Firms that build small screwdriving cells for electronics and appliance plants need a six-axis assembly robot arm with an automatic screwdriver. It picks its angle, takes an M3 screw blown from a feeder and drives it, in holes that face up, sideways or down. It works indoors, two shifts a day, between fixtures that leave little room beside the forearm. Fitters install it with a small hoist and service it with hand tools.

If power is cut, every axis must hold. If control fails at full speed, the waist, shoulder and elbow must be stopped at the end of their travel without breakage. The arm must know its position after storage, also while its backup supply is being renewed.

The maker has turning, milling, sheet, welding and assembly shops, and buys from foundries, forges, moulders, extruders, heat treaters, platers, electronics firms and catalogues.

| Need | Target or limit |
|---|---|
| Volume | 1,000 a year |
| Payload, screwdriver included | 3 kg |
| Reach, waist axis to wrist centre | 701 mm |
| Waist turn | at least 150° each way |
| Speed of wrist centre at full reach | at least 2 m/s |
| Screwdriving | 1.5 N m, with 40 N thrust in every direction |
| Repeatability | ±0.05 mm |
| Mass without screwdriver | at most 50 kg |
| Forearm width over covers, hoses apart | at most 160 mm |
| Supply to the arm | 200 V, 1 kW |
| Screw feed | 10 mm hose, air at 3 bar |
| Position memory without power | 1 year |
| Tool face | ISO 9409-1-31.5-4-M5 |
| Foot, as on existing tables | four M10 on a 170 mm square, two 6 mm dowels 184 mm apart |
| Cells without such a table | four M12 on 274 × 224 mm |

**Design reasoning**

**What the stretched arm asks of its joints**

I start with the links. The shoulder axis stands 100 mm forward of the waist and 300 mm up, the lower arm is 290 mm long, and the wrist centre lies 300 mm ahead of the elbow and 85 mm above it. Stretched, that gives 100 + 290 + √(300² + 85²) = 702 mm.

The worst static case is the arm level with 3 kg at the spindle, which stands 148 mm beyond the wrist centre. I estimate 4 kg for the lower arm, 6 for the elbow, 3.8 for the forearm and 1.2 for the wrist. The shoulder then carries 9.81 × (4×0.145 + 6×0.29 + 3.8×0.45 + 1.2×0.62 + 3×0.75) = 69 N m. A size 25 strain wave reducer is rated at 87 N m, so I need no balancing spring. The same sum about the elbow gives some 23 N m, against 50 for a size 20.

The shoulder motor gives 1.27 N m. Through 160:1 that is 203 N m before losses, so the reducer sets the limit, not the motor. A spring brake of the same torque also holds the arm. Each of the arm's six motors gets such a brake.

**Where the motors go**

The harness decides the waist. Sixteen lines have to rise through its centre. A motor in line with the waist would block that way and leave them to wind round the outside. I put the 400 W motor upright beside the axis, with a 25:30 belt to a hollow 100:1 reducer. An acetal tube with a 23.5 mm bore lines the hollow shaft.

The shoulder and elbow motors lie in line with their reducers, inside cast barrels. The elbow motor could sit lower, in the lower arm, to lighten the elbow. But it is 60 mm square and the driven cheek is 43 mm deep. Laid along the arm, with 6 mm walls round it, it would make the cheek 72 mm deep, and it would need bevel gears. Moving 1.35 kg halfway down would save the shoulder only 1.35 × 9.81 × 0.145 = 1.9 N m.

A single-sided lower arm would be simpler, but the shoulder drive fills its own centre. So I add a support cheek on the far side, running on hollow trunnions in 70 × 90 × 10 ball bearings. The harness passes through their 58 mm liners.

The forearm's width limit rules out a wrist motor in line with the bend axis: 45 mm of fork and 92 mm of motor on one side, with 70 on the other, make 207 mm. Instead both 50 W motors lie crosswise behind the fork, 114 and 156 mm from the bend axis, each with a 3 mm pitch belt. The whole is 140 mm wide. Mitre gears turn the second drive round the corner to the flange. That belt crosses the bend axis, so bending the wrist alone would also turn the flange, by a fiftieth of the bend. The controller corrects this by turning the flange's motor through the same angle as the wrist.

The roll motor, 150 W, sits beside its hollow reducer in the elbow.

**Thrust at the wrist**

The bend axis is rated at 8.7 N m in steady running, and at 26 N m for peaks. Thrust alone asks 40 × 0.148 = 5.9 N m. Driving downwards, the tool's weight works against that. Sideways, with the tool's centre of mass some 80 mm off the flange axis (an estimate), weight adds up to 2.4 N m, making 8.3. Overhead with 3 kg, weight and thrust add fully: (29.4 + 40) × 0.148 = 10.3 N m. Slanting upwards it can reach 5.9 + 29.4 × √(0.148² + 0.08²) = 10.9 N m. That is above the steady rating, but it lasts only while a screw goes in, and the arm stands still meanwhile, since the spindle makes the stroke. Through 80:1 the 50 W motor then holds 10.9 / 80 = 0.14 N m, against the 0.16 it is rated for. The shoulder carries 69 + 40 × 0.75 = 99 N m for as long, against a peak rating of 220. A larger wrist reducer would widen the fork and load every joint behind it, so I keep this one. How warm the bend motor gets in a long run of overhead screws has still to be measured.

**Stopping a runaway**

The waist turns ±170°, and its buffers come in 2° later. A pin at 77 mm radius then leaves 2 × 77 × sin 8° − 12 = 9.4 mm between its two stopping places, too little for a lug with a buffer on each side. A steel rocker 9 mm wide at the tip takes the blow there and swings on a 10 mm pin against two 32 mm long polyurethane buffers lower down. I estimate 37 J and up to 8 kN. As the rocker tilts, it bears on the end of the 12 mm hardened pin, which stands out 9 mm: at most 8,000 N × 9 mm = 72 N m, which bends it with 425 MPa; hardened, it bears that. On its seat that makes 8,000 / (12 × 31) + 6 × 8,000 × 24.5 / (12 × 31²) = 124 MPa, above the yield of untreated A356, so the turret needs the T6 temper, not yet in the model.

At the shoulder, two round buffers on the turret meet the driven cheek. At the elbow, a steel dog let into that cheek meets two pads on the housing. The energies at all three, with the motors still pushing, and the forces have to be worked out before release, then measured.

**Making a thousand a year**

The links are hollow, with closed rooms and many bosses. Sand cores give those rooms, and a thousand sets justify patterns. The moving links and covers are A356; turret, lower arm, elbow and forearm have walls of 5.5 to 7.5 mm. The base is grey iron with walls of about 10 mm, since its weight loads no joint. Castings need 1.5° of draft and 2.5 mm of stock on machined faces. A thick rib inside each barrel feeds the trunnion as the metal freezes.

Motor flanges, caps and pulleys are turned from 6061, and the wrist's shafts from C45. Two of those shafts have hardened, ground tracks for their seals. Motor plates are 5 mm laser-cut steel, slotted to tension the belts. A 15 mm aluminium plate carries the arm's foot pattern into cells that lack it.

At the shoulder's output, eight M8 screws on a 42 mm circle take 220 N m peak: 220 / (8 × 0.021) = 1.3 kN each. About 16 kN of clamp at 0.15 friction holds 2.4 kN. But under each head it presses with 16,000 / (π/4 × (13² − 9²)) = 231 MPa, above A356's yield even in T6, so hardened washers 16 mm across must be added. They still leave 116 MPa, so the lower arm needs T6 too.

I buy motors, reducers, belts, bearings, mitre gears, seals, connectors and the screwdriver spindle. The spindle has a 70 mm stroke. The bought nosepiece has a feed tube bored 6 mm, which passes a 5.5 mm screw head.

**Harness and position memory**

Clips hold the harness on both sides of each of the first four joints, with a loop or bow between. The wrist's four leads lie in a 600° coil that takes the roll of ±190°. The screw hose and spindle cable hang outside. With them on, the controller limits the sum of the roll and flange angles to half a turn each way.

Two lithium cells feed the encoders through a small board; with a diode there for each cell, still to be drawn, either can be changed alone. One gives 2.4 Ah / 0.2 mA = 12,000 h.

**Assembly and service**

I build upwards: turret on base, shoulder drive, lower arm, elbow, support cheek, forearm, wrist, then harness and covers. The elbow bearing's outer ring sets in retaining compound, so the two cheeks need not match exactly. An M8 thread on top of the shoulder takes an eyebolt for the hoist, good for 140 kg against 50.

Each belt lies under one cover, but a new waist belt means drawing the harness up through its tube, and a shoulder or elbow drive comes out only with the lower arm off. The tool leaves by four screws. All screws take hex keys.

**Check against the brief**

- Volume: the chosen processes suit it; shop hours to be worked out; not costed.
- Payload 3 kg: met on estimated masses, 69 of 87 N m at the shoulder, and 99 of its 220 N m peak while a screw is driven upwards; to be confirmed by weighing.
- Reach: met, 702 mm.
- Waist: met, ±170°.
- Speed: met on paper; 210°/s × 0.701 m = 2.6 m/s. At the joints' full speeds all six motors run at about 4,200 to 5,100 rpm, above their 3,000 rpm rating point. Held to 3,000 rpm, the waist would give only 1.8 m/s, so I order motors that run up to 6,000 rpm.
- Screwdriving: 1.5 N m met, as the spindle is rated. 40 N met downwards; sideways and upwards met on paper (upwards the actuator also lifts 0.27 kg: 43 N of its 60 N peak), with the bend motor's heating at full payload to be tested.
- Repeatability: to be tested.
- Mass: met on paper, 45 kg, or 48 with the aluminium plate, of 50; to be weighed.
- Forearm: met, 140 mm.
- Supply: 200 V met. The motors' ratings add up to 1,250 W, so 1 kW depends on the duty, which must be worked out; if it asks more, the controller must slow the arm; to be tested.
- Screw feed: the 6 mm bore passes the screw; the hose only butts against the nosepiece, so a joint must be designed; that and feeding at 3 bar to be tested.
- Memory: met on paper, 500 days on one cell; changing a cell to be tested.
- Holding without power: met, by a brake on each of the arm's six motors; the tightest, at the bend, holds 0.16 × 80 = 12.8 N m against some 5.
- End stops: not yet shown; the turret needs T6, and energies and forces are to be worked out, then tested.
- Two shifts a day: life not shown; to be calculated from the duty for reducers, belts and flexing leads.
- Tool face, foot and M12 pattern: met, with M5 on 31.5 mm, M10 on 170 mm, dowels 184 mm apart and M12 on 274 × 224 mm.

design.py (build123d, millimetres) builds the pieces and their assembly, and ends with product, the parts list, where each made piece names the folder of its shop programs. Its other words: bodies: what moves as one, the first standing still; joins: how the copies of a body hold; joints: a tree, each at 0 in the pose drawn; couples: gears, screws, belts and cables; cables: drawn only; order: each copy with the way it comes from, and how far; show: about six seconds of the product at work; stands: false if it is held, hung or bolted down; mounted: what a wall, door or bench holds; yearly: how many are made in a year; spec: the ratings, loads, sizes and flows of such a product; drives: what moves each axis; tools: tool points with their payload. Part 1 of 5:

FILE: design.py
"""Six-axis assembly arm, 3 kg payload, 701 mm reach, with an automatic screwdriver.

Each link is drawn in a frame of its own: x forward, y along the pitch axes, z up, as if the
lower arm stood upright and the forearm lay level. Round pieces and bought units lie along z.
"""

import math
from dataclasses import dataclass
from functools import cache

from build123d import *


# ---------------------------------------------------------------- kinds of feature

WAYS = {"+X": (1, 0, 0), "-X": (-1, 0, 0), "+Y": (0, 1, 0), "-Y": (0, -1, 0), "+Z": (0, 0, 1), "-Z": (0, 0, -1)}
PITCH = {3: 0.5, 4: 0.7, 5: 0.8, 6: 1, 8: 1.25, 10: 1.5}
CLEAR = {3: 3.4, 4: 4.5, 5: 5.5, 6: 6.6, 8: 9}
HEAD = {3: 5.5, 4: 7, 5: 8.5, 6: 10, 8: 13, 10: 16}
COUNTERBORE = {3: 6, 4: 8, 5: 10, 8: 14}
HEX_KEY = {3: 2.5, 4: 3, 5: 4, 6: 5, 8: 6, 10: 8}
CENTRE = [(0, 0)]
LEAD_IN = 0.5  # chamfer of seats and spigots
BREAK = 0.3  # chamfer of turned edges
HAND_BREAK = 0.4  # chamfer of the milled and laser-cut edges that a hand meets
PLAY = 0.04  # comes off a pilot
FLOAT = 0.5  # end play of a support bearing's inner ring; the reducer opposite locates the joint
GRIP = 0.008  # interference of a small bearing's ring, at the tight end of m5
TIGHT = 0.02  # comes off a hole that a dowel or a large bearing is pressed into
STOCK = 2.5  # on the machined faces of castings
SPOT = 1.5  # depth of a spot face in a cast skin
DRAFT = 1.5
BLEND = 5  # where two bodies of a casting meet
HTD_GROOVES, HTD_FLARE = {3: (1.28, 0.91, 0.3), 5: (2.16, 1.6, 0.48)}, 7  # HTD 3M and 5M: depth, root radius and tip radius; flare of each flank


def spot(face, level, point=(0, 0), turn=0):
    """A place on a face, z pointing out of it. The point is (y, z), (x, z) or (x, y)."""
    xyz = list(point)
    xyz.insert("XYZ".index(face[1]), level)
    return Location(Plane(xyz, x_dir=(0, 1, 0) if face[1] == "X" else (1, 0, 0), z_dir=WAYS[face])) * Rot(0, 0, turn)


def polar(radius, angle, centre=(0, 0)):
    return centre[0] + radius * math.cos(math.radians(angle)), centre[1] + radius * math.sin(math.radians(angle))


def ring(circle, count, start=0, centre=(0, 0)):
    return [polar(circle / 2, start + 360 * k / count, centre) for k in range(count)]


def pairs(*points):
    """Each point, and its mirror image about the first coordinate's axis."""
    return [(u, side * v) for u, v in points for side in (1, -1)]


def abreast(*points):
    """Each point, and its mirror image about the second coordinate's axis."""
    return [(side * u, v) for u, v in points for side in (1, -1)]


@dataclass(frozen=True, eq=False)
class Holes:
    """Round features that are cut into one face.

    kind: drill (through), tap (blind), nut (tapped through), ream (blind), seat (bored to H7),
    recess (milled) or spigot (milled from outside). sunk: depth of a counterbore for the screw's head.
    """

    kind: str
    face: str
    level: float
    points: list
    d: float
    depth: float
    sunk: float = 0
    over: float = STOCK + 1  # metal that may stand above the level
    around: float = 12  # width that is cleared round a spigot

    def places(self, lift=0):
        return [spot(self.face, self.level, p) * Pos(0, 0, lift - self.sunk) for p in self.points]

    @property
    def screw(self):
        return next(size for size, hole in CLEAR.items() if hole == self.d)


def zero_hole(face, level, point):
    """One of the two holes on either side of a joint that take a two-pin gauge when the axis stands at zero"""
    return Holes("ream", face, level, [point], 3, 4)


def grease_way(face, level, point, size, length):
    """The thread of a grease plug, and the passage behind it"""
    return [Holes("tap", face, level, [point], size, size + 3), Holes("drill", face, level, [point], 3, length)]


@dataclass(frozen=True, eq=False)
class Turned:
    """A turned body: from z = start, steps of (diameter, z at its end), outside and inside."""

    start: float
    outside: list
    inside: list = ()

    @property
    def end(self):
        return self.outside[-1][1]

    def contour(self, inner=False, edge=BREAK):
        """(radius, z) along the outside or the bore, with every standing edge chamfered."""
        steps, out, z0, points = self.inside if inner else self.outside, -1 if inner else 1, self.start, []
        for k, (d, z1) in enumerate(steps):
            r = d / 2
            stands = [edge and d and not (0 <= n < len(steps) and out * steps[n][0] > out * d) for n in (k - 1, k + 1)]
            points += [(r - out * edge, z0), (r, z0 + edge)] if stands[0] else [(r, z0)]
            points += [(r, z1 - edge), (r - out * edge, z1)] if stands[1] else [(r, z1)]
            z0 = z1
        return points or [(0, self.start), (0, self.end)]


@dataclass(frozen=True, eq=False)
class Cover:
    """A cast cover, its joint face on z = 0. The rim is a chain of circles, as for outline()."""

    rim: list
    depth: float
    edge: float
    screws: list
    screw: int
    seat: float  # height of the screws' heads
    wall: float = 4

    @property
    def holes(self):
        return Holes("drill", "+Z", self.depth, self.screws, CLEAR[self.screw], self.depth, sunk=self.depth - self.seat)


@dataclass(frozen=True, eq=False)
class Motor:
    """An AC servo motor: flange face on z = 0, shaft along +z, sockets toward +x."""

    frame: float
    flange: float
    pilot: float
    circle: float
    screw: int
    shaft: float
    reach: float
    rotor: float
    stator: float
    brake: float
    encoder: float

    @property
    def bolts(self):
        return ring(self.circle, 4 if self.frame > 40 else 2, 45)

    @property
    def length(self):
        return self.stator + self.brake + self.encoder


@dataclass(frozen=True, eq=False)
class Reducer:
    """A strain wave reducer: input face on z = 0, output toward +z."""

    flange: float
    thick: float
    bolts: list
    screw: int
    body: float
    length: float
    pilot: float
    taps: list
    tap: int
    pitch: float  # diameter at the teeth
    bore: float
    shaft: float = 0  # the hollow input shaft of a hat type

    @property
    def circle(self):
        return round(2 * math.hypot(*self.bolts[0]))

    @property
    def keepers(self):
        """Two holes between the bolts, for the screws that keep it on its motor flange."""
        return ring(self.circle, 2, 720 / len(self.bolts))


@dataclass(frozen=True, eq=False)
class Pulley:
    """An HTD pulley: teeth from z = 0 up, flange and hub below."""

    pitch: int
    teeth: int
    width: float
    hub: float
    hub_length: float
    bores: list
    screw: int
    screw_z: float = 0
    screw_angles: tuple = ()

    @property
    def outside(self):
        return round(self.pitch * self.teeth / math.pi - {3: 0.76, 5: 1.14}[self.pitch], 2)

    @property
    def groove(self):
        """Half of the groove that opens toward +x: its bottom, both ends of its flank, and where its tip radius meets the rim."""
        (depth, root, tip), rim = HTD_GROOVES[self.pitch], self.outside / 2
        centre = rim - depth + root, 0
        along, across = polar(centre[0], -HTD_FLARE)
        flank = math.sqrt((rim - tip) ** 2 - (across + root + tip) ** 2) - along
        foot = polar(root, 90 + HTD_FLARE, centre)
        top = polar(flank, HTD_FLARE, foot)
        return (rim - depth, 0), foot, top, tuple(v * rim / (rim - tip) for v in polar(tip, 90 + HTD_FLARE, top))

    @property
    def blank(self):
        return Turned(-self.hub_length, [(self.hub, 0), (self.outside, self.width)], self.bores)


def centres(belt, a, b):
    """Centre distance of two pulleys under a belt of that length."""
    span = belt - a.pitch * (a.teeth + b.teeth) / 2
    return (span + math.sqrt(span ** 2 - 2 * (a.pitch * (a.teeth - b.teeth) / math.pi) ** 2)) / 4


def grown(circles, by):
    return [(u, v, r + by) for u, v, r in circles]


def rounded(u0, u1, v0, v1, r):
    """The chain of circles of a rectangle with round corners."""
    return [(u1 - r, v0 + r, r), (u1 - r, v1 - r, r), (u0 + r, v1 - r, r), (u0 + r, v0 + r, r)]


def heading_for(angle, circles, centre=(0, 0)):
    """A chain of circles that was drawn along +u, turned to that angle and set on a centre."""
    return [(*polar(v, angle + 90, polar(u, angle, centre)), r) for u, v, r in circles]


def lean(height):
    """What the draft takes off over a height."""
    return height * math.tan(math.radians(DRAFT))


@dataclass(frozen=True, eq=False)
class Flank:
    """A flat side of a cast lug that is drawn out along +y: its middle (x, z) at that y, and the angle that it faces."""

    middle: tuple
    y: float
    facing: float

    def end(self, root, reach, r=3):
        """The circle of a chain that ends it at the lug's root, so far anticlockwise of its middle."""
        behind = polar(lean(self.y - root) - r, self.facing, self.middle)
        return (*polar(reach, self.facing + 90, behind), r)

    @property
    def place(self):
        """On the flank, z pointing out of it and y along the lug's height."""
        return Pos(self.middle[0], self.y, self.middle[1]) * Rot(0, 90 - self.facing, 0) * Rot(-DRAFT, 0, 0)


# ---------------------------------------------------------------- axes

J2_FORWARD, J2_HEIGHT, LOWER_ARM, J4_OFFSET, FOREARM, FLANGE_FACE = 100, 300, 290, 85, 300, 90
J2_AT, J3_AT, J4_AT, J5_AT = (J2_FORWARD, J2_HEIGHT), (0, LOWER_ARM), (0, J4_OFFSET), (FOREARM, 0)
POSE = {"J1": 0, "J2": -33, "J3": -30, "J4": 0, "J5": 55, "J6": 0}  # positive pitches forward and down
RANGE = {"J1": (-170, 170), "J2": (-45, 150), "J3": (-210, 85), "J4": (-190, 190), "J5": (-125, 125), "J6": (-360, 360)}
OVERRUN = 2  # from the end of a range to the first touch of its buffer
STOP_PIN, STOP_PIN_LENGTH, STOP_PIN_SEAT = 12, 40, 31  # the hardened pin of J1
CLOCK_PIN, CLOCK_PIN_LENGTH, CLOCK_PIN_SEAT = 4, 12, 7  # the dowels of the drives and of the tool

# ---------------------------------------------------------------- bought units

MOTOR_400 = Motor(60, 7, 50, 70, 5, 14, 30, 32, 62, 24, 28)
MOTOR_200 = Motor(60, 7, 50, 70, 5, 14, 27, 32, 45, 24, 28)
MOTOR_150 = Motor(40, 5, 30, 46, 4, 8, 19, 20, 62, 24, 18)
MOTOR_50 = Motor(40, 5, 30, 46, 4, 8, 17, 20, 40, 24, 28)
KEY, KEY_TOP, KEYWAY_TOP = 5, 9, 9.3  # DIN 6885 key of the 14 mm shafts, h9 in a JS9 keyway, so both flanks seat; its and its keyway's height above the axis
FLAT = 3.5  # from the axis to the flat of the 8 mm shafts
BULKHEAD = 11  # length of the threads of the panel fittings
SOCKET = 8  # height of a motor's sockets, or of the cord grips of its flying leads
ARM_POWER_PLUG, WRIST_POWER_PLUG, ENCODER_PLUG = (14, 30), (9, 26), (8, 24)  # in-line plugs, across and long; the wrist's pass the J4 guide tube
CARTRIDGE, CORD_GRIP = 8.8, 4  # a contact cartridge passes the J1 guide tube; length of the grip at each end of a plug
HOLLOW_25 = Reducer(110, 26, ring(102, 12, 15), 4, 90, 44, 60, ring(77, 12, 15), 4, 63, 29, 38)
HOLLOW_17 = Reducer(80, 24, ring(74, 8, 22.5), 3, 64, 40, 45, ring(54, 12, 15), 3, 43, 19, 25)
CUP_25 = Reducer(107, 10, ring(96, 10, 18), 5, 86, 43, 62, ring(42, 8, 22.5), 8, 63, 20)
CUP_20 = Reducer(93, 10, ring(82, 8, 22.5), 5, 72, 35, 50, ring(32, 8, 22.5), 6, 51, 19)
# The wrist takes two bare size 14 cup sets, as CSG-14-2A, in bearings of its own.
SPLINE, SPLINE_THICK, SPLINE_BOLTS, SPLINE_CLEAR = 50, 6, ring(44, 8, 22.5), 38
CUP, CUP_LENGTH, CUP_BOSS, CUP_BOSS_THICK, CUP_BORE, CUP_BOLTS = 36, 23.5, 23, 2.4, 11, ring(17, 6)
CAM_HUB, CAM_LENGTH, CAM_SCREW = 14, 13, 9.5
PILOT_BOSS, SHAFT_END = 4, 12  # of the hollow reducers: both pilots' height, and the input shaft's
J1_SHAFT_TAPS, J4_SHAFT_HOLES, J4_DIMPLE = ring(33.5, 6), (0, 120, 240), 1.5  # in the end of the size 25 input shaft, and round the size 17 one
J4_OUTPUT_PIN = (HOLLOW_17.pilot + 9) / 2, 0  # a dowel between the size 17 unit's output screws
GREASE_RINGS = {CUP_25.flange: 80, CUP_20.flange: 58}  # bores of the O-rings in the input faces
O_RING, O_RING_GROOVE = 1.5, 1.15
BEARINGS = {"618/5": (5, 11, 3), "688": (8, 16, 5), "6805": (25, 37, 7), "6809": (45, 58, 7), "6814": (70, 90, 10), "CRBH 258": (25, 41, 8)}
CLIP_BAND, CLIP_WIDTH, CLIP_FOOT = 1.5, 12, 2  # of the lined P-clips that anchor the harness
WAIST_BUNDLE, ELBOW_BUNDLE, WRIST_BUNDLE = 24, 19, 10  # their bores
GASKET, GASKET_GAP, GASKET_WIDTH = 1, 0.85, 5
MITRE_TEETH, MITRE_MODULE, MITRE_BACK, MITRE_SCREW = 20, 1, 21, 16.5  # the last two from the apex

J1_PULLEY = Pulley(5, 30, 13, 52, 13, [(HOLLOW_25.shaft + 0.03, -6), (28.5, 13)], 3)
J1_PULLEY_HOLES = Holes("drill", "+Z", J1_PULLEY.width, J1_SHAFT_TAPS, CLEAR[3], J1_PULLEY.width - J1_PULLEY.bores[0][1])
J1_MOTOR_PULLEY = Pulley(5, 25, 13, 44, 8, [(MOTOR_400.shaft, 13)], 4, -4, (90,))
J4_PULLEY = Pulley(3, 36, 7, 38, 6, [(HOLLOW_17.shaft - 0.04, 1), (20, 7)], 3, -3, J4_SHAFT_HOLES)  # shrunk on
J4_MOTOR_PULLEY = Pulley(3, 36, 7, 38, 5, [(MOTOR_150.shaft + 0.03, 7)], 3, -2.5, (0,))
WRIST_PULLEY = Pulley(3, 24, 6.5, 27, 5, [(MOTOR_50.shaft + 0.03, 6.5)], 3, -2.5, (0,))
J1_BELT, J4_BELT, J5_BELT, J6_BELT = 240, 186, 300, 384
MOTOR_PLATE = 5  # thickness of the plates that slide to tension the belts
WASHERS = {3: (7, 3.2, 0.5), 4: (9, 4.3, 0.8), 5: (10, 5.3, 1)}  # ISO 7089: outside, bore and thickness; they bridge those plates' slots


def clip_eye(bore):
    """The middle of a P-clip's eye: how far beside its screw, and how high."""
    return bore / 2 + CLIP_BAND + 5, bore / 2 + CLIP_BAND


# ---------------------------------------------------------------- base

FOOT, FOOT_HEIGHT, BASE_RADIUS, BASE_HEIGHT, BASE_WALL = 200, 15, 99, 112, 9
BOX_REAR, BOX_HALF, BOX_SLOPE = -152, 70, 16
BASE_PLAN = [(0, 0, BASE_RADIUS), (-88, BOX_HALF + 12, -12), (BOX_REAR + 4, BOX_HALF - 8, 8),
             (BOX_REAR + 4, 8 - BOX_HALF, 8), (-88, -BOX_HALF - 12, -12)]
DECK_TOP, DECK, WELL_RADIUS, BASE_FLOOR = 62, 13, 86, 12
# The J1 stop is a steel rocker on a pivot pin, between two buffers; the turret's pin meets its tip from either side. A full-speed blow
# tilts it 26 degrees at most, and its socket leaves it free to 33. The pocket is wider than the buffers, so that they can bulge
J1_STOP_RADIUS, ROCKER_THICK, ROCKER_SHANK, ROCKER_TOP = 77, 20, 18, 113
ROCKER_TIP = round(2 * J1_STOP_RADIUS * math.sin(math.radians(180 - RANGE["J1"][1] - OVERRUN)) - STOP_PIN)
PIVOT, PIVOT_LENGTH, PIVOT_Z, PIVOT_WALL = 10, 40, 70.5, -98  # the last: the flat wall behind the connector plate that the pin is driven through
PIVOT_HOLE = Holes("ream", "-X", PIVOT_WALL, [(0, PIVOT_Z)], PIVOT - TIGHT, PIVOT_LENGTH + 2)
ROCKER_HOLE = Holes("drill", "+Z", ROCKER_THICK, PIVOT_HOLE.points, PIVOT + 0.2, ROCKER_THICK)
J1_BUFFER, J1_SOCKET_FLOOR, J1_POCKET_FLOOR, J1_POCKET_TOP, J1_POCKET_WALL = (20, 32, 24), 59.5, 79, 102, 7
J1_POCKET = rounded(-J1_STOP_RADIUS - 12.5, -J1_STOP_RADIUS + 12.5, -ROCKER_SHANK / 2 - J1_BUFFER[1], ROCKER_SHANK / 2 + J1_BUFFER[1], 2.5)
J1_SOCKET = rounded(-J1_STOP_RADIUS - 11, -J1_STOP_RADIUS + 11, -16, 16, 1.5)
BASE_ZERO = zero_hole("-Y", 2.5 - BASE_RADIUS, (0, BASE_HEIGHT - 8))
REAR_OPENING = rounded(-48, 48, 14, 84, 8)
ANCHORS = pairs((85, 85), (-85, 85))
TABLE, TABLE_THICK = rounded(-180, 130, -130, 130, 10), 15  # the piece of the cell's table that carries the arm
TABLE_HOLES = Holes("drill", "+Z", TABLE_THICK, pairs((112, 112), (-162, 112)), 13, TABLE_THICK)
TABLE_DOWELS = Holes("ream", "+Z", TABLE_THICK, pairs((0, 92)), 6 - TIGHT, TABLE_THICK)
TABLE_TAPS = Holes("nut", "+Z", TABLE_THICK, ANCHORS, 10, TABLE_THICK)
ANCHOR_FACES = Holes("recess", "+Z", FOOT_HEIGHT, ANCHORS, 22, SPOT)
ANCHOR_HOLES = Holes("drill", "-Z", 0, ANCHORS, 12, FOOT_HEIGHT)
BASE_DOWEL = Holes("ream", "-Z", 0, TABLE_DOWELS.points[:1], 6, 8)
BASE_SLOT = [(0, TABLE_DOWELS.points[1][1] + side * 1.5) for side in (1, -1)]  # takes the second dowel
BOTTOM_RECESS = Holes("recess", "-Z", 0, CENTRE, 146, 5)
BOTTOM_OPENING = 116
BOTTOM_TAPS = Holes("nut", "-Z", BOTTOM_RECESS.depth, ring(132, 4, 45), 4, BASE_FLOOR - BOTTOM_RECESS.depth)
DECK_UNDERSIDE = Holes("recess", "-Z", DECK_TOP - DECK - STOCK, CENTRE, 96, STOCK)
DECK_FACE = Holes("recess", "+Z", DECK_TOP + STOCK, CENTRE, 100, STOCK)
DECK_SEAT = Holes("seat", "+Z", DECK_TOP, CENTRE, HOLLOW_25.pilot, DECK + 1)
DECK_HOLES = Holes("drill", "-Z", DECK_TOP - DECK, HOLLOW_25.taps, CLEAR[4], DECK)
EARTH_FACE = Holes("recess", "-X", PIVOT_WALL, [(-26, 66)], 20, SPOT)
EARTH_TAP = Holes("tap", "-X", EARTH_FACE.level + SPOT, EARTH_FACE.points, 4, 9)
EARTH_TAB, EARTH_BARREL = 0.8, (7.5, 8)  # its ring terminal: thickness, and offset and length of the crimp
REAR_TAPS = Holes("tap", "-X", BOX_REAR, abreast((55, 14), (55, 86)), 4, 8)

PLATE, PANEL_SHEET = 2, 3  # sheet of the bottom plate and the cable clamps, and of the connector plate
CONNECTOR_PLATE = rounded(-61, 61, 8, 92, 6)
CONNECTORS = abreast((-33, 50))  # motor power with brakes, and encoders with the user's wires; both upright, with room for their levers
CONNECTOR_BODY, CONNECTOR_WINDOW, CONNECTOR_BOLTS = (28, 76), (20, 54), pairs((9, 33), (-9, 33))
# Each lead ends in a contact cartridge of its own, which snaps into the back of its connector
CARTRIDGES, INSERT_BACK, CARTRIDGE_BACK = abreast(*[(5, height) for height in (-6, 4, 14)]) + [(0, 22.5)], 12, 22
AIR_INLETS, AIR_HOLE = [(0, 72), (0, 50)], 10
PLATE_INSIDE = BOX_REAR - GASKET_GAP
SHELF_Z, SHELF_SHEET, SHELF_HALF, SHELF_LENGTH, SHELF_LEG, SHELF_LEG_HALF = 18, 1.5, 45, 90, 13, 20
SHELF_BOLTS = abreast((12, 7.5))  # (y, height) on its leg; the rest lie on the shelf, from the connector plate
BOARD, BOARD_THICK, BOARD_AT, STANDOFF = (46, 26), 1.6, (45, 30), 6
BOARD_HOLES, STANDOFF_HOLE, CLINCH_HOLE = abreast((19, 0)), 4.2, 5.4
BOARD_PLUGS = [(9, -6), (9, 6), (-9, 0)]  # the two cells, and the encoders
CELL, CELL_LENGTH, CELLS_AT = 14.5, 50, (47, -28)  # ER14505
CELL_CLIP_FOOT, CELL_CLIP_WIDTH, CELL_CLIP_BOLTS, CELL_SEATS = 2, 16, pairs((0, 29)), (8.2, -8.2)
BASE_CLIP_AT = (SHELF_LENGTH - 8, clip_eye(WAIST_BUNDLE)[0])

# ---------------------------------------------------------------- turret

SKIRT_RADIUS, SKIRT_Z, SKIRT_TOP, DRUM_RADIUS, DRUM_TOP, TURRET_WALL = 110, 114, 123, 95, 236, 7.5
SHOULDER_RADIUS, SHOULDER_HALF, SHOULDER_EDGE = 54, 66, 16
SHOULDER = [(*J2_AT, SHOULDER_RADIUS), (48, 290, 18), (48, 138, 18), (92, 138, 18), (262, 152, -150)]
J1_INPUT = DECK_TOP + HOLLOW_25.length
TURRET_HUB, TURRET_FLOOR = 120, 121
J1_BELT_Z, J1_PLATE_Z = 124, 148
J1_MOTOR_AT = (-centres(J1_BELT, J1_PULLEY, J1_MOTOR_PULLEY), 0)
J1_PLATE_SLOTS = pairs((-10, 42), (20, 42))  # from the motor's axis
J1_PLATE_RIM = [(21, -42, 8), (21, 42, 8), (-11, 42, 8), (-23, 23, 7.5), (-23, -23, 7.5), (-11, -42, 8)]
J1_PLATE_POSTS = [(J1_MOTOR_AT[0] + x, y) for x, y in J1_PLATE_SLOTS]
J1_PLATE_FACES = Holes("recess", "+Z", J1_PLATE_Z + STOCK, J1_PLATE_POSTS, 20, STOCK)
J1_PLATE_TAPS = Holes("tap", "+Z", J1_PLATE_Z, J1_PLATE_POSTS, 5, 10)
J1_SEAT = Holes("seat", "-Z", J1_INPUT, CENTRE, HOLLOW_25.pilot, TURRET_FLOOR - J1_INPUT + 1)
J1_HUB = Holes("spigot", "-Z", J1_INPUT, CENTRE, TURRET_HUB, SKIRT_Z - J1_INPUT, around=SKIRT_RADIUS + 2 - TURRET_HUB / 2)
J1_TAPS = Holes("tap", "-Z", J1_INPUT, HOLLOW_25.bolts, 4, 11)
J1_PIN_HOLE = Holes("ream", "-Z", SKIRT_Z, [(J1_STOP_RADIUS, 0)], STOP_PIN - TIGHT, STOP_PIN_SEAT)
TURRET_ZEROS = [zero_hole("-Y", -SKIRT_RADIUS, (0, SKIRT_Z + 4)), zero_hole("+X", J2_FORWARD + SHOULDER_RADIUS - 0.5, (30, J2_HEIGHT))]
HARNESS_HEADING, TURRET_CLIP_REACH = -43, 36  # where the harness turns to, above the J1 tube, and how far to its clip
TURRET_CLIP_TAP = Holes("tap", "+Z", 160, [polar(clip_eye(WAIST_BUNDLE)[0], HARNESS_HEADING - 90, polar(TURRET_CLIP_REACH, HARNESS_HEADING))], 4, 10)
# An M8 eyebolt to DIN 580 lifts the arm here, with J2 at 55, J3 at 80 and J5 at -45; a plug takes its place
LIFT_FACE = Holes("recess", "+Z", J2_HEIGHT + SHOULDER_RADIUS, [(J2_FORWARD, 8)], 20, STOCK)
LIFT_TAP = Holes("nut", "+Z", LIFT_FACE.level - LIFT_FACE.depth, LIFT_FACE.points, 8, 17)
HOOD = Cover([(-6, 0, 88), (8, -70, 18), (8, 70, 18)], 40, 17, pairs((-50, 68), (15, 77.5)), 4, 31)
HOOD_FACE = rounded(-110, 28, -110, 110, 10)
HOOD_TAPS = Holes("tap", "+Z", DRUM_TOP, HOOD.screws, 4, 10)

CHEEK_GAP, CHEEK_SPLIT, CHEEK_OUTSIDE = 73, 87, 116  # from the arm's middle plane
BARREL_END, BARREL_INSIDE, TRUNNION_BORE = 70.5, 64, 61
BARREL_FACE = 72  # of the elbow, toward the driven cheek
FEED_RIB, FEED_RIB_FOOT = 14, 6  # in each barrel; it feeds the trunnion as the casting freezes
TRUNNION, SUPPORT_BEARING, TRUNNION_LENGTH = BEARINGS["6814"]
LINER = Turned(-18, [(TRUNNION_BORE + 0.08, 0), (TRUNNION - 4, 2)], [(TRUNNION_BORE - 3, 2)])  # keeps the cables off the metal
# A barb round each liner's end snaps into an undercut at the bottom of its seat: the barb's height and land, and the undercut's width
BARB, BARB_LAND, BARB_ROOM, BARB_PLAY = 0.4, 0.5, 4, 0.2
ARM_HUB_FACE = 88  # where both reducers' outputs meet the lower arm
J2_INPUT, J3_INPUT = ARM_HUB_FACE - CUP_25.length, ARM_HUB_FACE - CUP_20.length
MOTOR_WALL, J2_RING, J2_SPIGOT = 10, 118, 84
J2_FACE = J2_INPUT - 6
J2_END = Holes("recess", "+Y", J2_FACE + STOCK, [J2_AT], J2_RING + 2, STOCK)
J2_SEAT = Holes("seat", "+Y", J2_FACE, [J2_AT], J2_SPIGOT, 20)
J2_TAPS = Holes("tap", "+Y", J2_FACE, [(J2_FORWARD + x, J2_HEIGHT + z) for x, z in CUP_25.bolts], 5, 12)
J2_TRUNNION = Holes("spigot", "-Y", -CHEEK_GAP - TRUNNION_LENGTH, [J2_AT], TRUNNION, TRUNNION_LENGTH + FLOAT)
J2_LINER_SEAT = Holes("seat", "-Y", J2_TRUNNION.level, [J2_AT], TRUNNION_BORE, 1 - LINER.start)
J2_UNDERCUT = Holes("recess", "+Y", J2_TRUNNION.level + J2_LINER_SEAT.depth, [J2_AT], TRUNNION_BORE + 2 * (BARB + BARB_PLAY), BARB_ROOM, over=0)
BARB_BACK = BARB_ROOM - J2_LINER_SEAT.depth - BARB_PLAY
BARB_RAMP = [(LINER.outside[0][0] / 2, LINER.start + BREAK), (TRUNNION_BORE / 2 + BARB, BARB_BACK - BARB_LAND)]
J2_DOWEL = Holes("ream", "+Y", J2_FACE, [(J2_FORWARD - CUP_25.circle / 2, J2_HEIGHT)], CLOCK_PIN - TIGHT, CLOCK_PIN_SEAT)
SHAFT_SEAL = (14, 24, 6)  # DIN 3760
MOTOR_FLANGE_BORES = [(MOTOR_400.pilot, -6.8), (SHAFT_SEAL[1], -0.8), (20, 0)]
J2_FLANGE = Turned(-MOTOR_WALL, [(J2_SPIGOT - PLAY, J2_FACE - J2_INPUT), (J2_RING, 26)], [*MOTOR_FLANGE_BORES, (CUP_25.flange, 26)])
J3_FLANGE = Turned(-MOTOR_WALL, [(CUP_20.flange - PLAY, 0)], MOTOR_FLANGE_BORES)
MOTOR_TAPS = Holes("nut", "-Z", -MOTOR_WALL, MOTOR_400.bolts, 5, MOTOR_WALL)
J2_FLANGE_HOLES = Holes("drill", "-Z", J2_FACE - J2_INPUT, CUP_25.bolts, CLEAR[5], J2_INPUT - J2_FACE)
J3_FLANGE_HOLES = Holes("drill", "-Z", -MOTOR_WALL, CUP_20.bolts, CLEAR[5], MOTOR_WALL)
VENT_DEPTH = 3  # of the grease outlets under the flanges' faces


def flange_fittings(unit, bolt_holes):
    """Beside a motor flange's bolt holes: the taps that keep its reducer, and the hole for the housing's dowel"""
    level, depth = bolt_holes.level, bolt_holes.depth
    return [Holes("nut", "-Z", level, unit.keepers, 4, depth), Holes("drill", "-Z", level, [(-unit.circle / 2, 0)], CLOCK_PIN + 0.1, depth)]


def flange_vent(unit, outside):
    """The grease outlet, from beside the wave generator to the flange's rim."""
    mouth = unit.pitch / 2 - 2.5
    return [*grease_way("+X", outside / 2, (0, -VENT_DEPTH), 4, outside / 2 - mouth + 1), Holes("drill", "+Z", 0, [(mouth, 0)], 3, VENT_DEPTH - 1)]


J2_FLANGE_FITTINGS, J3_FLANGE_FITTINGS = flange_fittings(CUP_25, J2_FLANGE_HOLES), flange_fittings(CUP_20, J3_FLANGE_HOLES)
J2_VENT, J3_VENT = flange_vent(CUP_25, J2_RING), flange_vent(CUP_20, CUP_20.flange)

# ---------------------------------------------------------------- lower arm

CHEEK_WAIST, CHEEK_SWEEP, CHEEK_EDGE, CHEEK_WALL = 38, 640, 22, 6
CHEEK = [(0, 0, 54), (CHEEK_WAIST + CHEEK_SWEEP, 155, -CHEEK_SWEEP), (*J3_AT, 51), (-CHEEK_WAIST - CHEEK_SWEEP, 155, -CHEEK_SWEEP)]
ARM_WEB = 10
TIE_AT, TIE, TIE_PILOT = [(-30, 66)], 22, 14  # joins the cheeks; it has a pilot in the driven one only
TIE_HALF = CHEEK_GAP + SPOT
ARM_TIE = Turned(-TIE_HALF, [(TIE, TIE_HALF), (TIE_PILOT - PLAY, TIE_HALF + 4)])
TIE_TAPS = [Holes("tap", face, level, CENTRE, 8, 24) for face, level in (("-Z", ARM_TIE.start), ("+Z", ARM_TIE.end))]
# The J2 stop is a lug on the turret with two buffers: one meets the arm's front edge squarely, the other a heel behind its hub
J2_BUFFER, J2_BUFFER_LENGTH, J2_BUFFER_STUD, J2_LUG_ROOT, J2_LUG_TOP = 25, 15, 6, 45, 101
HEEL_ANGLE, HEEL_RADIUS, HEEL_OUTSIDE, HEEL_TOUCH, EDGE_TOUCH = 169, 78, 99, 70, 62  # the last two: where the buffers meet heel and edge
EDGE_ANGLE = math.degrees(math.asin((CHEEK[1][1] - EDGE_TOUCH) / CHEEK_SWEEP))


def j2_flank(touch, facing, angle):
    """The flank whose buffer just meets a face of the arm when J2 stands at that angle; touch and facing are the face's, in the arm's frame."""
    x, z = polar(J2_BUFFER_LENGTH, facing, touch)
    return Flank(polar(math.hypot(x, z), math.degrees(math.atan2(z, x)) - angle, J2_AT), CHEEK_SPLIT, facing + 180 - angle)


J2_FLANKS = [j2_flank(polar(HEEL_TOUCH, HEEL_ANGLE), HEEL_ANGLE + 90, RANGE["J2"][0] - OVERRUN),
             j2_flank(polar(-CHEEK_SWEEP, EDGE_ANGLE, CHEEK[1]), EDGE_ANGLE, RANGE["J2"][1] + OVERRUN)]
J2_LUG = [J2_FLANKS[0].end(J2_LUG_ROOT, -7), J2_FLANKS[0].end(J2_LUG_ROOT, 11), (66, 193, 3),
          J2_FLANKS[1].end(J2_LUG_ROOT, -11), J2_FLANKS[1].end(J2_LUG_ROOT, 14, -6)]
J2_BUFFER_TAP = Holes("tap", "+Z", 0, CENTRE, J2_BUFFER_STUD, 12)  # in each flank
HEEL = [(*polar(-4, HEEL_ANGLE + 90, polar(reach, HEEL_ANGLE)), 4) for reach in (HEEL_RADIUS - 4, 50)] + [(-38, 64, 4)]
# The J3 stop is a flat steel dog, screwed into a pocket of the driven cheek, that meets two buffers on the elbow with its whole flank
J3_STOP_RADIUS, J3_STOP_ANGLE, DOG_LENGTH, DOG_WIDTH, DOG_HEIGHT, DOG_SEAT = 66, -53, 22, 14, 16, 6.5
DOG = rounded(-DOG_LENGTH / 2, DOG_LENGTH / 2, -DOG_WIDTH / 2, DOG_WIDTH / 2, 2.5)
DOG_PLAY = 0.2  # comes off the dog; less than its screw has, so that the pocket's wall takes the blow
DOG_AT = polar(J3_STOP_RADIUS, J3_STOP_ANGLE, J3_AT)
DOG_HOLE = Holes("drill", "+Z", DOG_HEIGHT, CENTRE, CLEAR[5], DOG_HEIGHT, sunk=5.5)
DOG_POCKET = heading_for(J3_STOP_ANGLE, DOG, DOG_AT)
DOG_TAP = Holes("tap", "-Y", CHEEK_GAP + DOG_SEAT, [DOG_AT], 5, 11)
DOG_BOSS, DOG_BOSS_TOP = [(33, 210, 4), *grown(DOG_POCKET[1:2], 4.5), (40, 260, 4)], 95
ARM_ZEROS = [zero_hole("+X", r, (CHEEK_SPLIT, z)) for _, z, r in CHEEK[::2]]
ARM_HUBS = [((0, 0), CUP_25), (J3_AT, CUP_20)]
ARM_RECESSES = [Holes("recess", "-Y", CHEEK_GAP, [at], unit.body + 2, ARM_HUB_FACE - 2 - CHEEK_GAP) for at, unit in ARM_HUBS]
ARM_SEATS = [Holes("seat", "-Y", ARM_HUB_FACE - 2, [at], unit.pilot, 2) for at, unit in ARM_HUBS]
HUB_RINGS = (22, 20)  # bores of the O-rings that keep the grease from the output screws
ARM_RING_SEATS = [Holes("recess", "-Y", ARM_HUB_FACE, [at], bore + 2 * O_RING, O_RING_GROOVE) for (at, _), bore in zip(ARM_HUBS, HUB_RINGS)]
ARM_HEAD_ROOMS = [Holes(kind, "+Y", CHEEK_OUTSIDE, [at], unit.pilot - 2, CHEEK_OUTSIDE - ARM_HUB_FACE - ARM_WEB)
                  for kind, (at, unit) in zip(("recess", "seat"), ARM_HUBS)]
ARM_HOLES = [Holes("drill", "+Y", ARM_HUB_FACE + ARM_WEB, [(at[0] + x, at[1] + z) for x, z in unit.taps], CLEAR[unit.tap], ARM_WEB)
             for at, unit in ARM_HUBS]
GREASE_TAPS = Holes("nut", "+Y", ARM_HUB_FACE + ARM_WEB, [at for at, _ in ARM_HUBS], 6, ARM_WEB)
ARM_TIE_FACE = Holes("recess", "-Y", CHEEK_GAP, TIE_AT, TIE + 1, SPOT)
ARM_TIE_SEAT = Holes("seat", "-Y", TIE_HALF, TIE_AT, TIE_PILOT, 4.5)
ARM_TIE_HOLE = Holes("drill", "+Y", CHEEK_OUTSIDE, TIE_AT, CLEAR[8], CHEEK_OUTSIDE - ARM_TIE.end, sunk=23)
PRY_NOTCH = Holes("recess", "+Y", CHEEK_OUTSIDE, [(0, LOWER_ARM - ARM_HEAD_ROOMS[1].d / 2)], 8, 7)  # for the hub cap
CORE_HOLES = Holes("seat", "-Y", CHEEK_GAP, [(0, 115), (0, 195)], 30, CHEEK_WALL + 1)

CHEEK_COVER = Cover(CHEEK, CHEEK_OUTSIDE - CHEEK_SPLIT - 1, CHEEK_EDGE - 1, abreast((38, 52), (32, 110), (32.5, 215)), 4, 9)
CHEEK_TAPS = Holes("tap", "-Y", -CHEEK_SPLIT, CHEEK_COVER.screws, 4, 8)
# The J2 bearing locates the cheek. The J3 bearing finds its own place in a wider seat, where retaining compound sets round it
CHEEK_SEATS = [Holes("seat", "+Y", -CHEEK_GAP, [at], SUPPORT_BEARING + fit, TRUNNION_LENGTH) for at, fit in (((0, 0), -TIGHT), (J3_AT, 0.3))]
CHEEK_OPENING, CHANNEL, CHANNEL_FLOOR = 82, rounded(-25, 25, 86, 232, 12), 80
CHEEK_TIE_FACE = Holes("recess", "+Y", -CHEEK_GAP, TIE_AT, TIE + 1, SPOT)
CHEEK_TIE_HOLE = Holes("drill", "-Y", -CHEEK_SPLIT, TIE_AT, CLEAR[8], CHEEK_SPLIT - TIE_HALF)
CHEEK_EARTH_TAP = Holes("tap", "-Y", -CHEEK_SPLIT, [(27, 72)], 4, 9)
CLAMP_HEIGHTS, CLAMP_BOLT, CLAMP_PAD = (128, 146), 28.5, (48, 10, 5)
CLAMP_TAPS = Holes("tap", "-Y", -CHEEK_SPLIT, abreast(*[(CLAMP_BOLT, z) for z in CLAMP_HEIGHTS]), 3, 7)

# ---------------------------------------------------------------- elbow housing

ELBOW_RADIUS, TOWER_HALF, TOWER_EDGE, TOWER_BOTTOM, TOWER_TOP, TOWER_REAR, ELBOW_WALL = 53, 62, 20, 22, 136, -60, 5.5
TOWER = [(0, 0, ELBOW_RADIUS), (24, TOWER_TOP - 22, 22), (-100, TOWER_TOP - 22, 22), (-100, TOWER_BOTTOM + 22, 22), (-68, TOWER_BOTTOM - 14, -14)]
NOSE_RADIUS, NOSE_FACE, J4_INPUT, J4_WALL = 47, 52, 20, 9
J4_OUTPUT = J4_INPUT + HOLLOW_17.length
J3_FACE = J3_INPUT - MOTOR_WALL
J3_SEAT = Holes("seat", "+Y", BARREL_FACE, CENTRE, CUP_20.flange, BARREL_FACE - J3_FACE)
J3_TAPS = Holes("tap", "+Y", J3_FACE, CUP_20.bolts, 5, 12)
J3_TRUNNION = Holes("spigot", "-Y", J2_TRUNNION.level, CENTRE, TRUNNION, J2_TRUNNION.depth)
J3_LINER_SEAT = Holes("seat", "-Y", J2_TRUNNION.level, CENTRE, TRUNNION_BORE, J2_LINER_SEAT.depth)
J3_UNDERCUT = Holes("recess", "+Y", J2_UNDERCUT.level, CENTRE, J2_UNDERCUT.d, BARB_ROOM, over=0)
J3_DOWEL = Holes("ream", "+Y", J3_FACE, [(-CUP_20.circle / 2, 0)], CLOCK_PIN - TIGHT, CLOCK_PIN_SEAT)
J3_RING_BORE, FEED_PAD = 82, 8  # extra stock in the J3 seat leads the metal from the risers to the ring under the screws
J3_VENT_HOLE = Holes("drill", "+X", ELBOW_RADIUS, [(J3_INPUT - VENT_DEPTH, 0)], 5, 7)
# The J3 buffers lie in two pockets that are milled into a lug. Each is so wide, thick and long, and so deep in its pocket
J3_BUFFER, J3_BUFFER_SEAT, J3_LUG_ROOT, J3_LUG_WALL = (DOG_LENGTH, 9, 22), 5, 30, 4
J3_TOUCHES = [(J3_STOP_ANGLE + end + way * OVERRUN, way) for end, way in zip(RANGE["J3"], (-1, 1))]  # where the dog stands, and which way it runs
J3_BUFFER_PLAN = rounded(-J3_BUFFER[0] / 2, J3_BUFFER[0] / 2, -J3_BUFFER[2] / 2, J3_BUFFER[2] / 2, 2.5)
J3_BUFFERS_AT = [(polar(way * (DOG_WIDTH + J3_BUFFER[2]) / 2, angle + 90, polar(J3_STOP_RADIUS, angle)), angle) for angle, way in J3_TOUCHES]
J3_POCKETS, J3_POCKET_FLOOR = [heading_for(angle, J3_BUFFER_PLAN, at) for at, angle in J3_BUFFERS_AT], BARREL_FACE - J3_BUFFER[1]


def j3_lug_side(angle, way):
    """The two circles of the lug's chain on the side that the dog comes from."""
    beside = way * (DOG_WIDTH / 2 + J3_BUFFER[2] - J3_BUFFER_SEAT + J3_LUG_WALL - lean(J3_POCKET_FLOOR - J3_LUG_ROOT))
    return heading_for(angle, [(reach, beside, J3_LUG_WALL) for reach in (ELBOW_RADIUS - 14, J3_STOP_RADIUS + DOG_LENGTH / 2 + 1)[::way]])


J3_LUG = [circle for touch in J3_TOUCHES for circle in j3_lug_side(*touch)]
ELBOW_ZEROS = [zero_hole("+X", ELBOW_RADIUS - 0.5, (35, 0)), zero_hole("+Z", J4_OFFSET + NOSE_RADIUS, (NOSE_FACE - 8, 0))]
NOSE_END = Holes("recess", "+X", NOSE_FACE + STOCK, [J4_AT], 2 * NOSE_RADIUS + 4, STOCK)
J4_BORE = Holes("seat", "+X", NOSE_FACE, [J4_AT], HOLLOW_17.flange, NOSE_FACE - J4_INPUT)
J4_SEAT = Holes("seat", "+X", J4_INPUT, [J4_AT], HOLLOW_17.pilot, J4_WALL + 1)
J4_TAPS = Holes("tap", "+X", J4_INPUT, [(y, J4_OFFSET + z) for y, z in HOLLOW_17.bolts], 3, 7)
J4_SEAL = (HOLLOW_17.body, HOLLOW_17.flange, 4)
J4_BELT_X, J4_PLATE_X, J4_MOTOR_ANGLE = 9, -5, 214
J4_MOTOR_AT = polar(centres(J4_BELT, J4_PULLEY, J4_MOTOR_PULLEY), J4_MOTOR_ANGLE, J4_AT)
J4_PLATE_SLOTS = [(-7, 28), (28, -16)]  # from the motor's axis
J4_PLATE_RIM = [(-16, -17, 5), (28, -15, 8), (17, 15, 5), (-7, 28, 8), (-16, 17, 5)]
J4_PLATE_POSTS = [(J4_MOTOR_AT[0] + y, J4_MOTOR_AT[1] + z) for y, z in J4_PLATE_SLOTS]
J4_PLATE_FACES = Holes("recess", "-X", J4_PLATE_X - STOCK, J4_PLATE_POSTS, 18, STOCK)
J4_PLATE_TAPS = Holes("tap", "-X", J4_PLATE_X, J4_PLATE_POSTS, 4, 9)
ELBOW_CLIP_TAPS = Holes("tap", "-X", -26, [(32, 66), (-26, 104)], 4, 10)  # the whole harness, and the wrist's leads
ELBOW_COVER = Cover(rounded(-TOWER_HALF, TOWER_HALF, TOWER_BOTTOM + 1, TOWER_TOP - 1, TOWER_EDGE), 59, 15,
                    abreast((24, TOWER_BOTTOM + 9), (24, TOWER_TOP - 9)), 4, 31)
ELBOW_TAPS = Holes("tap", "-X", TOWER_REAR, ELBOW_COVER.screws, 4, 10)
CLIP_FACE = Holes("recess", "+Z", TOWER_TOP, [(-10, 0)], 20, SPOT)
CLIP_TAP = Holes("nut", "+Z", TOWER_TOP - SPOT, CLIP_FACE.points, 4, ELBOW_WALL)
# The user's socket and air unions stand in the housing's roof, their nuts on a flat pad inside, so that no line ends on the cover
PORT_LEVEL, PORT_PAD = TOWER_TOP - STOCK, rounded(-48, 2, 4, 50, 4)
USER_SOCKET = Holes("drill", "+Z", PORT_LEVEL, [(-22, 20)], 16.5, ELBOW_WALL)
AIR_OUTLETS = Holes("drill", "+Z", PORT_LEVEL, [(-9, 39), (-35, 39)], AIR_HOLE + 0.5, ELBOW_WALL)
PORT_FACES = [Holes("recess", "+Z", TOWER_TOP, port.points, port.d + 7.5, STOCK) for port in (USER_SOCKET, AIR_OUTLETS)]

# ---------------------------------------------------------------- forearm

NECK_RADIUS, NECK_START, NECK_END, NECK_WALL, NECK_FLANGE = 43, NOSE_FACE + 1, 135, 5.5, 8
FORK_HEIGHT, FORK_REAR, FORK_ROOT, FORK_GAP, FORK_SIDE, FORK_WALL = 38, 110, 215, 35, 45, 5.5
FORK = [(*J5_AT, FORK_HEIGHT), (FORK_REAR + 16, FORK_HEIGHT - 16, 16), (FORK_REAR + 16, 16 - FORK_HEIGHT, 16)]
ROOT_OPENING = rounded(-31, 31, -31, 31, 24)  # passes the J4 screws on a 300 mm driver
NECK_RECESS = Holes("recess", "-X", NECK_START, CENTRE, HOLLOW_17.body + 2, J4_OUTPUT - NECK_START)
NECK_SEAT = Holes("seat", "-X", J4_OUTPUT, CENTRE, HOLLOW_17.pilot, NECK_FLANGE + STOCK + 1)
NECK_BACK = Holes("recess", "+X", J4_OUTPUT + NECK_FLANGE + STOCK, CENTRE, 64, STOCK)
NECK_HOLES = Holes("drill", "-X", J4_OUTPUT, HOLLOW_17.taps, CLEAR[3], NECK_FLANGE)
NECK_DOWEL_HOLE = Holes("drill", "-X", J4_OUTPUT, [J4_OUTPUT_PIN], CLOCK_PIN + 0.1, NECK_FLANGE)
ROOT_TAPS = Holes("nut", "+X", FORK_ROOT, pairs((27, 28), (-27, 28)), 3, FORK_WALL + 1)
ROOT_PLATE, ROOT_SHEET = rounded(-33, 33, -34, 34, 4), 1.5
CAP, CAP_BOLTS = 63, ring(57, 6)  # of the two caps that close the fork's seats
J5_SEAT = Holes("seat", "+Y", FORK_SIDE, [J5_AT], SPLINE, FORK_SIDE - FORK_GAP + 2)
J5_TAPS = Holes("nut", "+Y", FORK_SIDE, [(FOREARM + x, z) for x, z in CAP_BOLTS], 3, FORK_SIDE - FORK_GAP)
SUPPORT_SEAT = Holes("seat", "-Y", -FORK_SIDE, [J5_AT], J5_SEAT.d, J5_SEAT.depth)
SUPPORT_TAPS = Holes("nut", "-Y", -FORK_SIDE, J5_TAPS.points, 3, J5_TAPS.depth)
FOREARM_ZEROS = [zero_hole("+Z", NECK_RADIUS, (J4_OUTPUT + 3, 0)), zero_hole("+Z", FORK_HEIGHT - 1, (FOREARM, -40))]
J5_MOTOR_AT, J6_MOTOR_AT = [(FOREARM - centres(belt, WRIST_PULLEY, WRIST_PULLEY), 0) for belt in (J5_BELT, J6_BELT)]
MOTOR_BAY = rounded(J6_MOTOR_AT[0] - 23, J5_MOTOR_AT[0] + 23, -22.5, 22.5, 4)  # open both ways: each motor's tail stands in the far wall
GRIP_WAY = 30.5  # half the height of the windows that pass the motors' cord grips, and the leads to their plugs under the cover
LEAD_WINDOW = rounded(J6_MOTOR_AT[0] - 21, J6_MOTOR_AT[0] + 19, -GRIP_WAY, GRIP_WAY, 4)
# The boss of the forearm's harness clip leans so that a driver reaches its screw through the motors' bay
NECK_CLIP_SEAT, NECK_CLIP_BOSS = Pos(115, -33, 0) * Rot(0, 0, -15) * spot("+Y", 0, turn=180), 14
NECK_CLIP_TAP = Holes("tap", "+Z", 0, CENTRE, 4, 7.5)
WRIST_BELT_Y, WRIST_BELT = 54, 6  # each belt runs between the hub of the motor's pulley, inside, and that of the shaft's, outside
WRIST_PLATE_RIM, WRIST_PLATE_SLOTS = rounded(-21.5, 21.5, -32, 32, 4), pairs((14, 27), (-14, 27))
WRIST_PLATE_BOLTS = ring(MOTOR_50.circle, 2, -45)
WRIST_PLATE_TAPS = [Holes("tap", face, level, [(at[0] + x, z) for x, z in WRIST_PLATE_SLOTS], 3, 7)
                    for face, level, at in (("+Y", FORK_SIDE, J5_MOTOR_AT), ("-Y", -FORK_SIDE, J6_MOTOR_AT))]
FORK_COVER = Cover(grown(FORK, -1.2), 24, 10, pairs((FORK_REAR + 6, 20), (250, 31.5)), 3, 9, wall=3.5)
FORK_TAPS = [Holes("tap", face, level, FORK_COVER.screws, 3, 7) for face, level in (("+Y", FORK_SIDE), ("-Y", -FORK_SIDE))]

# ---------------------------------------------------------------- wrist

WRIST_RADIUS, WRIST_HALF, WRIST_NOSE, WRIST_FACE = 37, 33, 65, 38
J5_INPUT, J6_INPUT, WRIST_WEB, GEAR_ROOM = 43.5, 43, 4.5, 31
J5_OUTPUT, J6_OUTPUT = J5_INPUT - CUP_LENGTH, J6_INPUT + CUP_LENGTH
J5_JOURNAL, J5_BEARING, J5_BEARING_WIDTH = BEARINGS["6809"]
WRIST_SEAT = Holes("seat", "+Y", WRIST_HALF, CENTRE, J5_BEARING - TIGHT, J5_BEARING_WIDTH + 2)
J5_BEARING_AT = WRIST_HALF - WRIST_SEAT.depth

WRIST_RECESS = Holes("recess", "+Y", J5_BEARING_AT, CENTRE, 53, J5_BEARING_AT - J5_OUTPUT)
WRIST_PILOT = Holes("ream", "+Y", J5_OUTPUT, CENTRE, CUP_BORE, WRIST_WEB)
WRIST_HOLES = Holes("drill", "+Y", J5_OUTPUT, CUP_BOLTS, CLEAR[4], WRIST_WEB)
# The support side is faced further back, so that the wrist passes between the prongs with its carrier pressed in, and then slides across onto its pilot
WRIST_BACK, WRIST_SHIFT, CROSS_FACE = 31.5, 3, 25
CROSS_SEAT = Holes("seat", "-Y", -WRIST_BACK, CENTRE, 48, WRIST_BACK - CROSS_FACE)
GEAR_BORE = Holes("recess", "-Y", -CROSS_FACE, CENTRE, GEAR_ROOM, CROSS_FACE + J5_OUTPUT - WRIST_WEB)
CROSS_RING_SEAT = Holes("recess", "-Y", -CROSS_FACE, CENTRE, GEAR_ROOM + 4, O_RING_GROOVE)
CROSS_TAPS = Holes("tap", "-Y", -CROSS_FACE, ring(41, 4, 45), 3, 7)
J6_SEAT = Holes("seat", "+X", WRIST_FACE, CENTRE, 26, 30)
J6_RING_SEAT = Holes("recess", "+X", WRIST_FACE, CENTRE, J6_SEAT.d + 4, O_RING_GROOVE)
J6_TAPS = Holes("tap", "+X", WRIST_FACE, ring(57, 6, 30), 3, 7)
# Grease goes into the gear room, through both reducers, and out at the J5 cap and the nose cap; flat joints behind it take liquid gasket.
WRIST_INLET = grease_way("+Z", WRIST_RADIUS, (0, 0), 6, WRIST_RADIUS - GEAR_ROOM / 2)
WRIST_ZERO = zero_hole("+Z", WRIST_RADIUS, (0, -18))
# Shafts, caps and cartridges are drawn with z counted from the wrist centre.
SHAFT, SHAFT_BEARING, BEARING_WIDTH = BEARINGS["688"]
SHAFT_SEAT = SHAFT_BEARING - GRIP
INPUT_SEAL, INPUT_SEAL_AT, SHAFT_TIP = (10, 17, 3), 47.5, WRIST_BELT_Y + WRIST_BELT + WRIST_PULLEY.hub_length  # the seals keep the grease from the belts
TRACK_HRC, TRACK_CASE = 55, 0.8  # the collars that their lips run on are induction hardened so deep, and plunge ground
PULLEY_FLAT = (SHAFT_TIP - WRIST_PULLEY.hub_length - 1, SHAFT_TIP)
CROSS_BEARINGS, J6_BEARINGS = (MITRE_BACK, 42), (MITRE_BACK, J6_INPUT - 7)
CROSS_COLLAR, J6_COLLAR = CROSS_BEARINGS[1] + BEARING_WIDTH, J6_BEARINGS[1] + BEARING_WIDTH
SUPPORT_AT, SHIM = 37.5, (37, 30, 0.5)  # the shim is picked to leave J5 no end play
CROSS_CARTRIDGE = Turned(MITRE_BACK, [(GEAR_ROOM - 0.2, CROSS_FACE), (CROSS_SEAT.d - PLAY, CROSS_FACE + 4), (28, SUPPORT_AT),
                                      (BEARINGS["6805"][0], CROSS_COLLAR + 4)],
                         [(SHAFT_SEAT, MITRE_BACK + BEARING_WIDTH), (13.5, CROSS_BEARINGS[1]), (SHAFT_SEAT, CROSS_COLLAR),
                          (INPUT_SEAL[1], CROSS_COLLAR + 4)])
CROSS_CARTRIDGE_HOLES = Holes("drill", "-Z", CROSS_FACE, CROSS_TAPS.points, CLEAR[3], 4)
CROSS_SHAFT = Turned(8, [(SHAFT, CROSS_COLLAR), (INPUT_SEAL[0], CROSS_CARTRIDGE.end), (SHAFT, SHAFT_TIP)])
CROSS_SHAFT_FLATS = [(CROSS_SHAFT.start, MITRE_BACK - 1), PULLEY_FLAT]
CROSS_SHAFT_TRACK = (CROSS_COLLAR, CROSS_CARTRIDGE.end)
# The support cap has room to centre itself on its bearing before its screws are tightened.
SUPPORT_CAP = Turned(SUPPORT_AT - 0.5, [(SUPPORT_SEAT.d - 0.3, FORK_SIDE), (CAP, FORK_SIDE + 3)],
                     [(BEARINGS["6805"][1] - GRIP, FORK_SIDE), (33, FORK_SIDE + 3)])
SUPPORT_CAP_HOLES = Holes("drill", "+Z", SUPPORT_CAP.end, CAP_BOLTS, CLEAR[3], 3)

# J5: the cap holds the circular spline and, behind it, the carrier on which the wrist turns; a ring clamps the cup to the wrist
J5_SEAL_AT, J5_CAP_BEARING, J5_CAP_FACE = J5_INPUT + 0.5, J5_INPUT + 3.5, FORK_SIDE + 5
J5_CAP = Turned(J5_INPUT, [(SPLINE - PLAY, FORK_SIDE), (CAP, J5_CAP_FACE), (22, J5_CAP_BEARING + BEARING_WIDTH + 1)],
                [(SPLINE_CLEAR, J5_SEAL_AT), (INPUT_SEAL[1], J5_CAP_BEARING), (SHAFT_SEAT, J5_CAP_BEARING + BEARING_WIDTH),
                 (13.5, J5_CAP_BEARING + BEARING_WIDTH + 1)])
J5_CAP_HOLES = Holes("drill", "+Z", J5_CAP_FACE, CAP_BOLTS, CLEAR[3], J5_CAP_FACE - FORK_SIDE)
J5_SPLINE_HOLES = Holes("drill", "+Z", J5_CAP_FACE, SPLINE_BOLTS, CLEAR[3], J5_CAP_FACE - J5_INPUT)
J5_VENT = Holes("nut", "+Z", J5_CAP_FACE, [(16, 0)], 4, J5_CAP_FACE - J5_SEAL_AT)
J5_CARRIER = Turned(J5_BEARING_AT, [(J5_JOURNAL + GRIP, J5_BEARING_AT + J5_BEARING_WIDTH), (48.5, J5_BEARING_AT + J5_BEARING_WIDTH + 1),
                                    (SPLINE - PLAY, J5_INPUT - SPLINE_THICK)], [(SPLINE_CLEAR, J5_INPUT - SPLINE_THICK)])
J5_CARRIER_TAPS = Holes("tap", "+Z", J5_CARRIER.end, SPLINE_BOLTS, 3, 4.5)
HUB_SHAFT, HUB_BEARING, HUB_BEARING_WIDTH = BEARINGS["618/5"]  # open, without shields: the grease passes through it into the cup
CUP_FLOOR = J5_OUTPUT + CUP_BOSS_THICK
HUB_BEARING_AT = CUP_FLOOR + 4
HUB_END = HUB_BEARING_AT + HUB_BEARING_WIDTH
# The cap's bearing locates the input shaft. The hub's bearing slides in the clamp ring, on a wave washer that takes up the stack of the joint
# and outweighs the wave generator's thrust
WAVE_WASHER, WAVE_TURNS = (8.6, 10.6, 0.15), 3  # its bore, outside and strip, and its nested turns
WAVE_FREE, WAVE_ROOM, SLIDE = 1.7, 1, 0.01  # its free and its fitted height; the ring's fit
J5_CLAMP_RING = Turned(J5_OUTPUT - 3, [(CUP_BORE - PLAY, CUP_FLOOR), (CUP_BOSS, HUB_END)], [(8, HUB_BEARING_AT - WAVE_ROOM), (HUB_BEARING + SLIDE, HUB_END)])
J5_CLAMP_TAPS = Holes("nut", "+Z", HUB_END, CUP_BOLTS, 4, HUB_END - CUP_FLOOR)
J5_SHAFT = Turned(HUB_BEARING_AT, [(HUB_SHAFT, HUB_END), (6.5, HUB_END + 1), (SHAFT, J5_INPUT), (INPUT_SEAL[0], J5_CAP_BEARING), (SHAFT, SHAFT_TIP)])
J5_SHAFT_FLATS = [(HUB_END + 1, J5_INPUT - SPLINE_THICK), PULLEY_FLAT]
J5_SHAFT_TRACK = (J5_INPUT, J5_CAP_BEARING)

# J6: the cartridge holds the circular spline; the nose cap and its ring hold the cross roller bearing of the tool flange
J6_JOURNAL, J6_BEARING, J6_BEARING_WIDTH = BEARINGS["CRBH 258"]
J6_WASHER, J6_SHOULDER = 1.5, 29
J6_BEARING_AT, J6_BEARING_END = J6_OUTPUT + J6_WASHER, J6_OUTPUT + J6_WASHER + J6_BEARING_WIDTH
# Both rings are tight on their seats. The nose ring meets the outer ring while it still stands off the cap by the first nip, twice the bearing's
# width tolerance. A shim, picked to the measured inner ring, leaves that ring proud of its journal by the second, so the cup's seat stays flat
OUTER_NIP, INNER_NIP, J6_SHIM, J6_SHIM_BORE = 0.15, 0.03, 0.2, 26  # the shim's bore clears the journal's root
NOSE_JOINT, J6_JOURNAL_END = J6_BEARING_END - 1, J6_BEARING_END + J6_SHIM - INNER_NIP
# The cup's screws bear on a ring, whose foot covers the cup's boss and keeps off its diaphragm
J6_CUP_FLOOR = J6_OUTPUT - CUP_BOSS_THICK
J6_CLAMP_RING = Turned(J6_CUP_FLOOR - 2.5, [(26, J6_CUP_FLOOR - 0.8), (CUP_BOSS, J6_CUP_FLOOR)], [(CUP_BORE, J6_CUP_FLOOR)])
J6_CLAMP_HOLES = Holes("drill", "-Z", J6_CLAMP_RING.start, CUP_BOLTS, 4.3, J6_CUP_FLOOR - J6_CLAMP_RING.start)
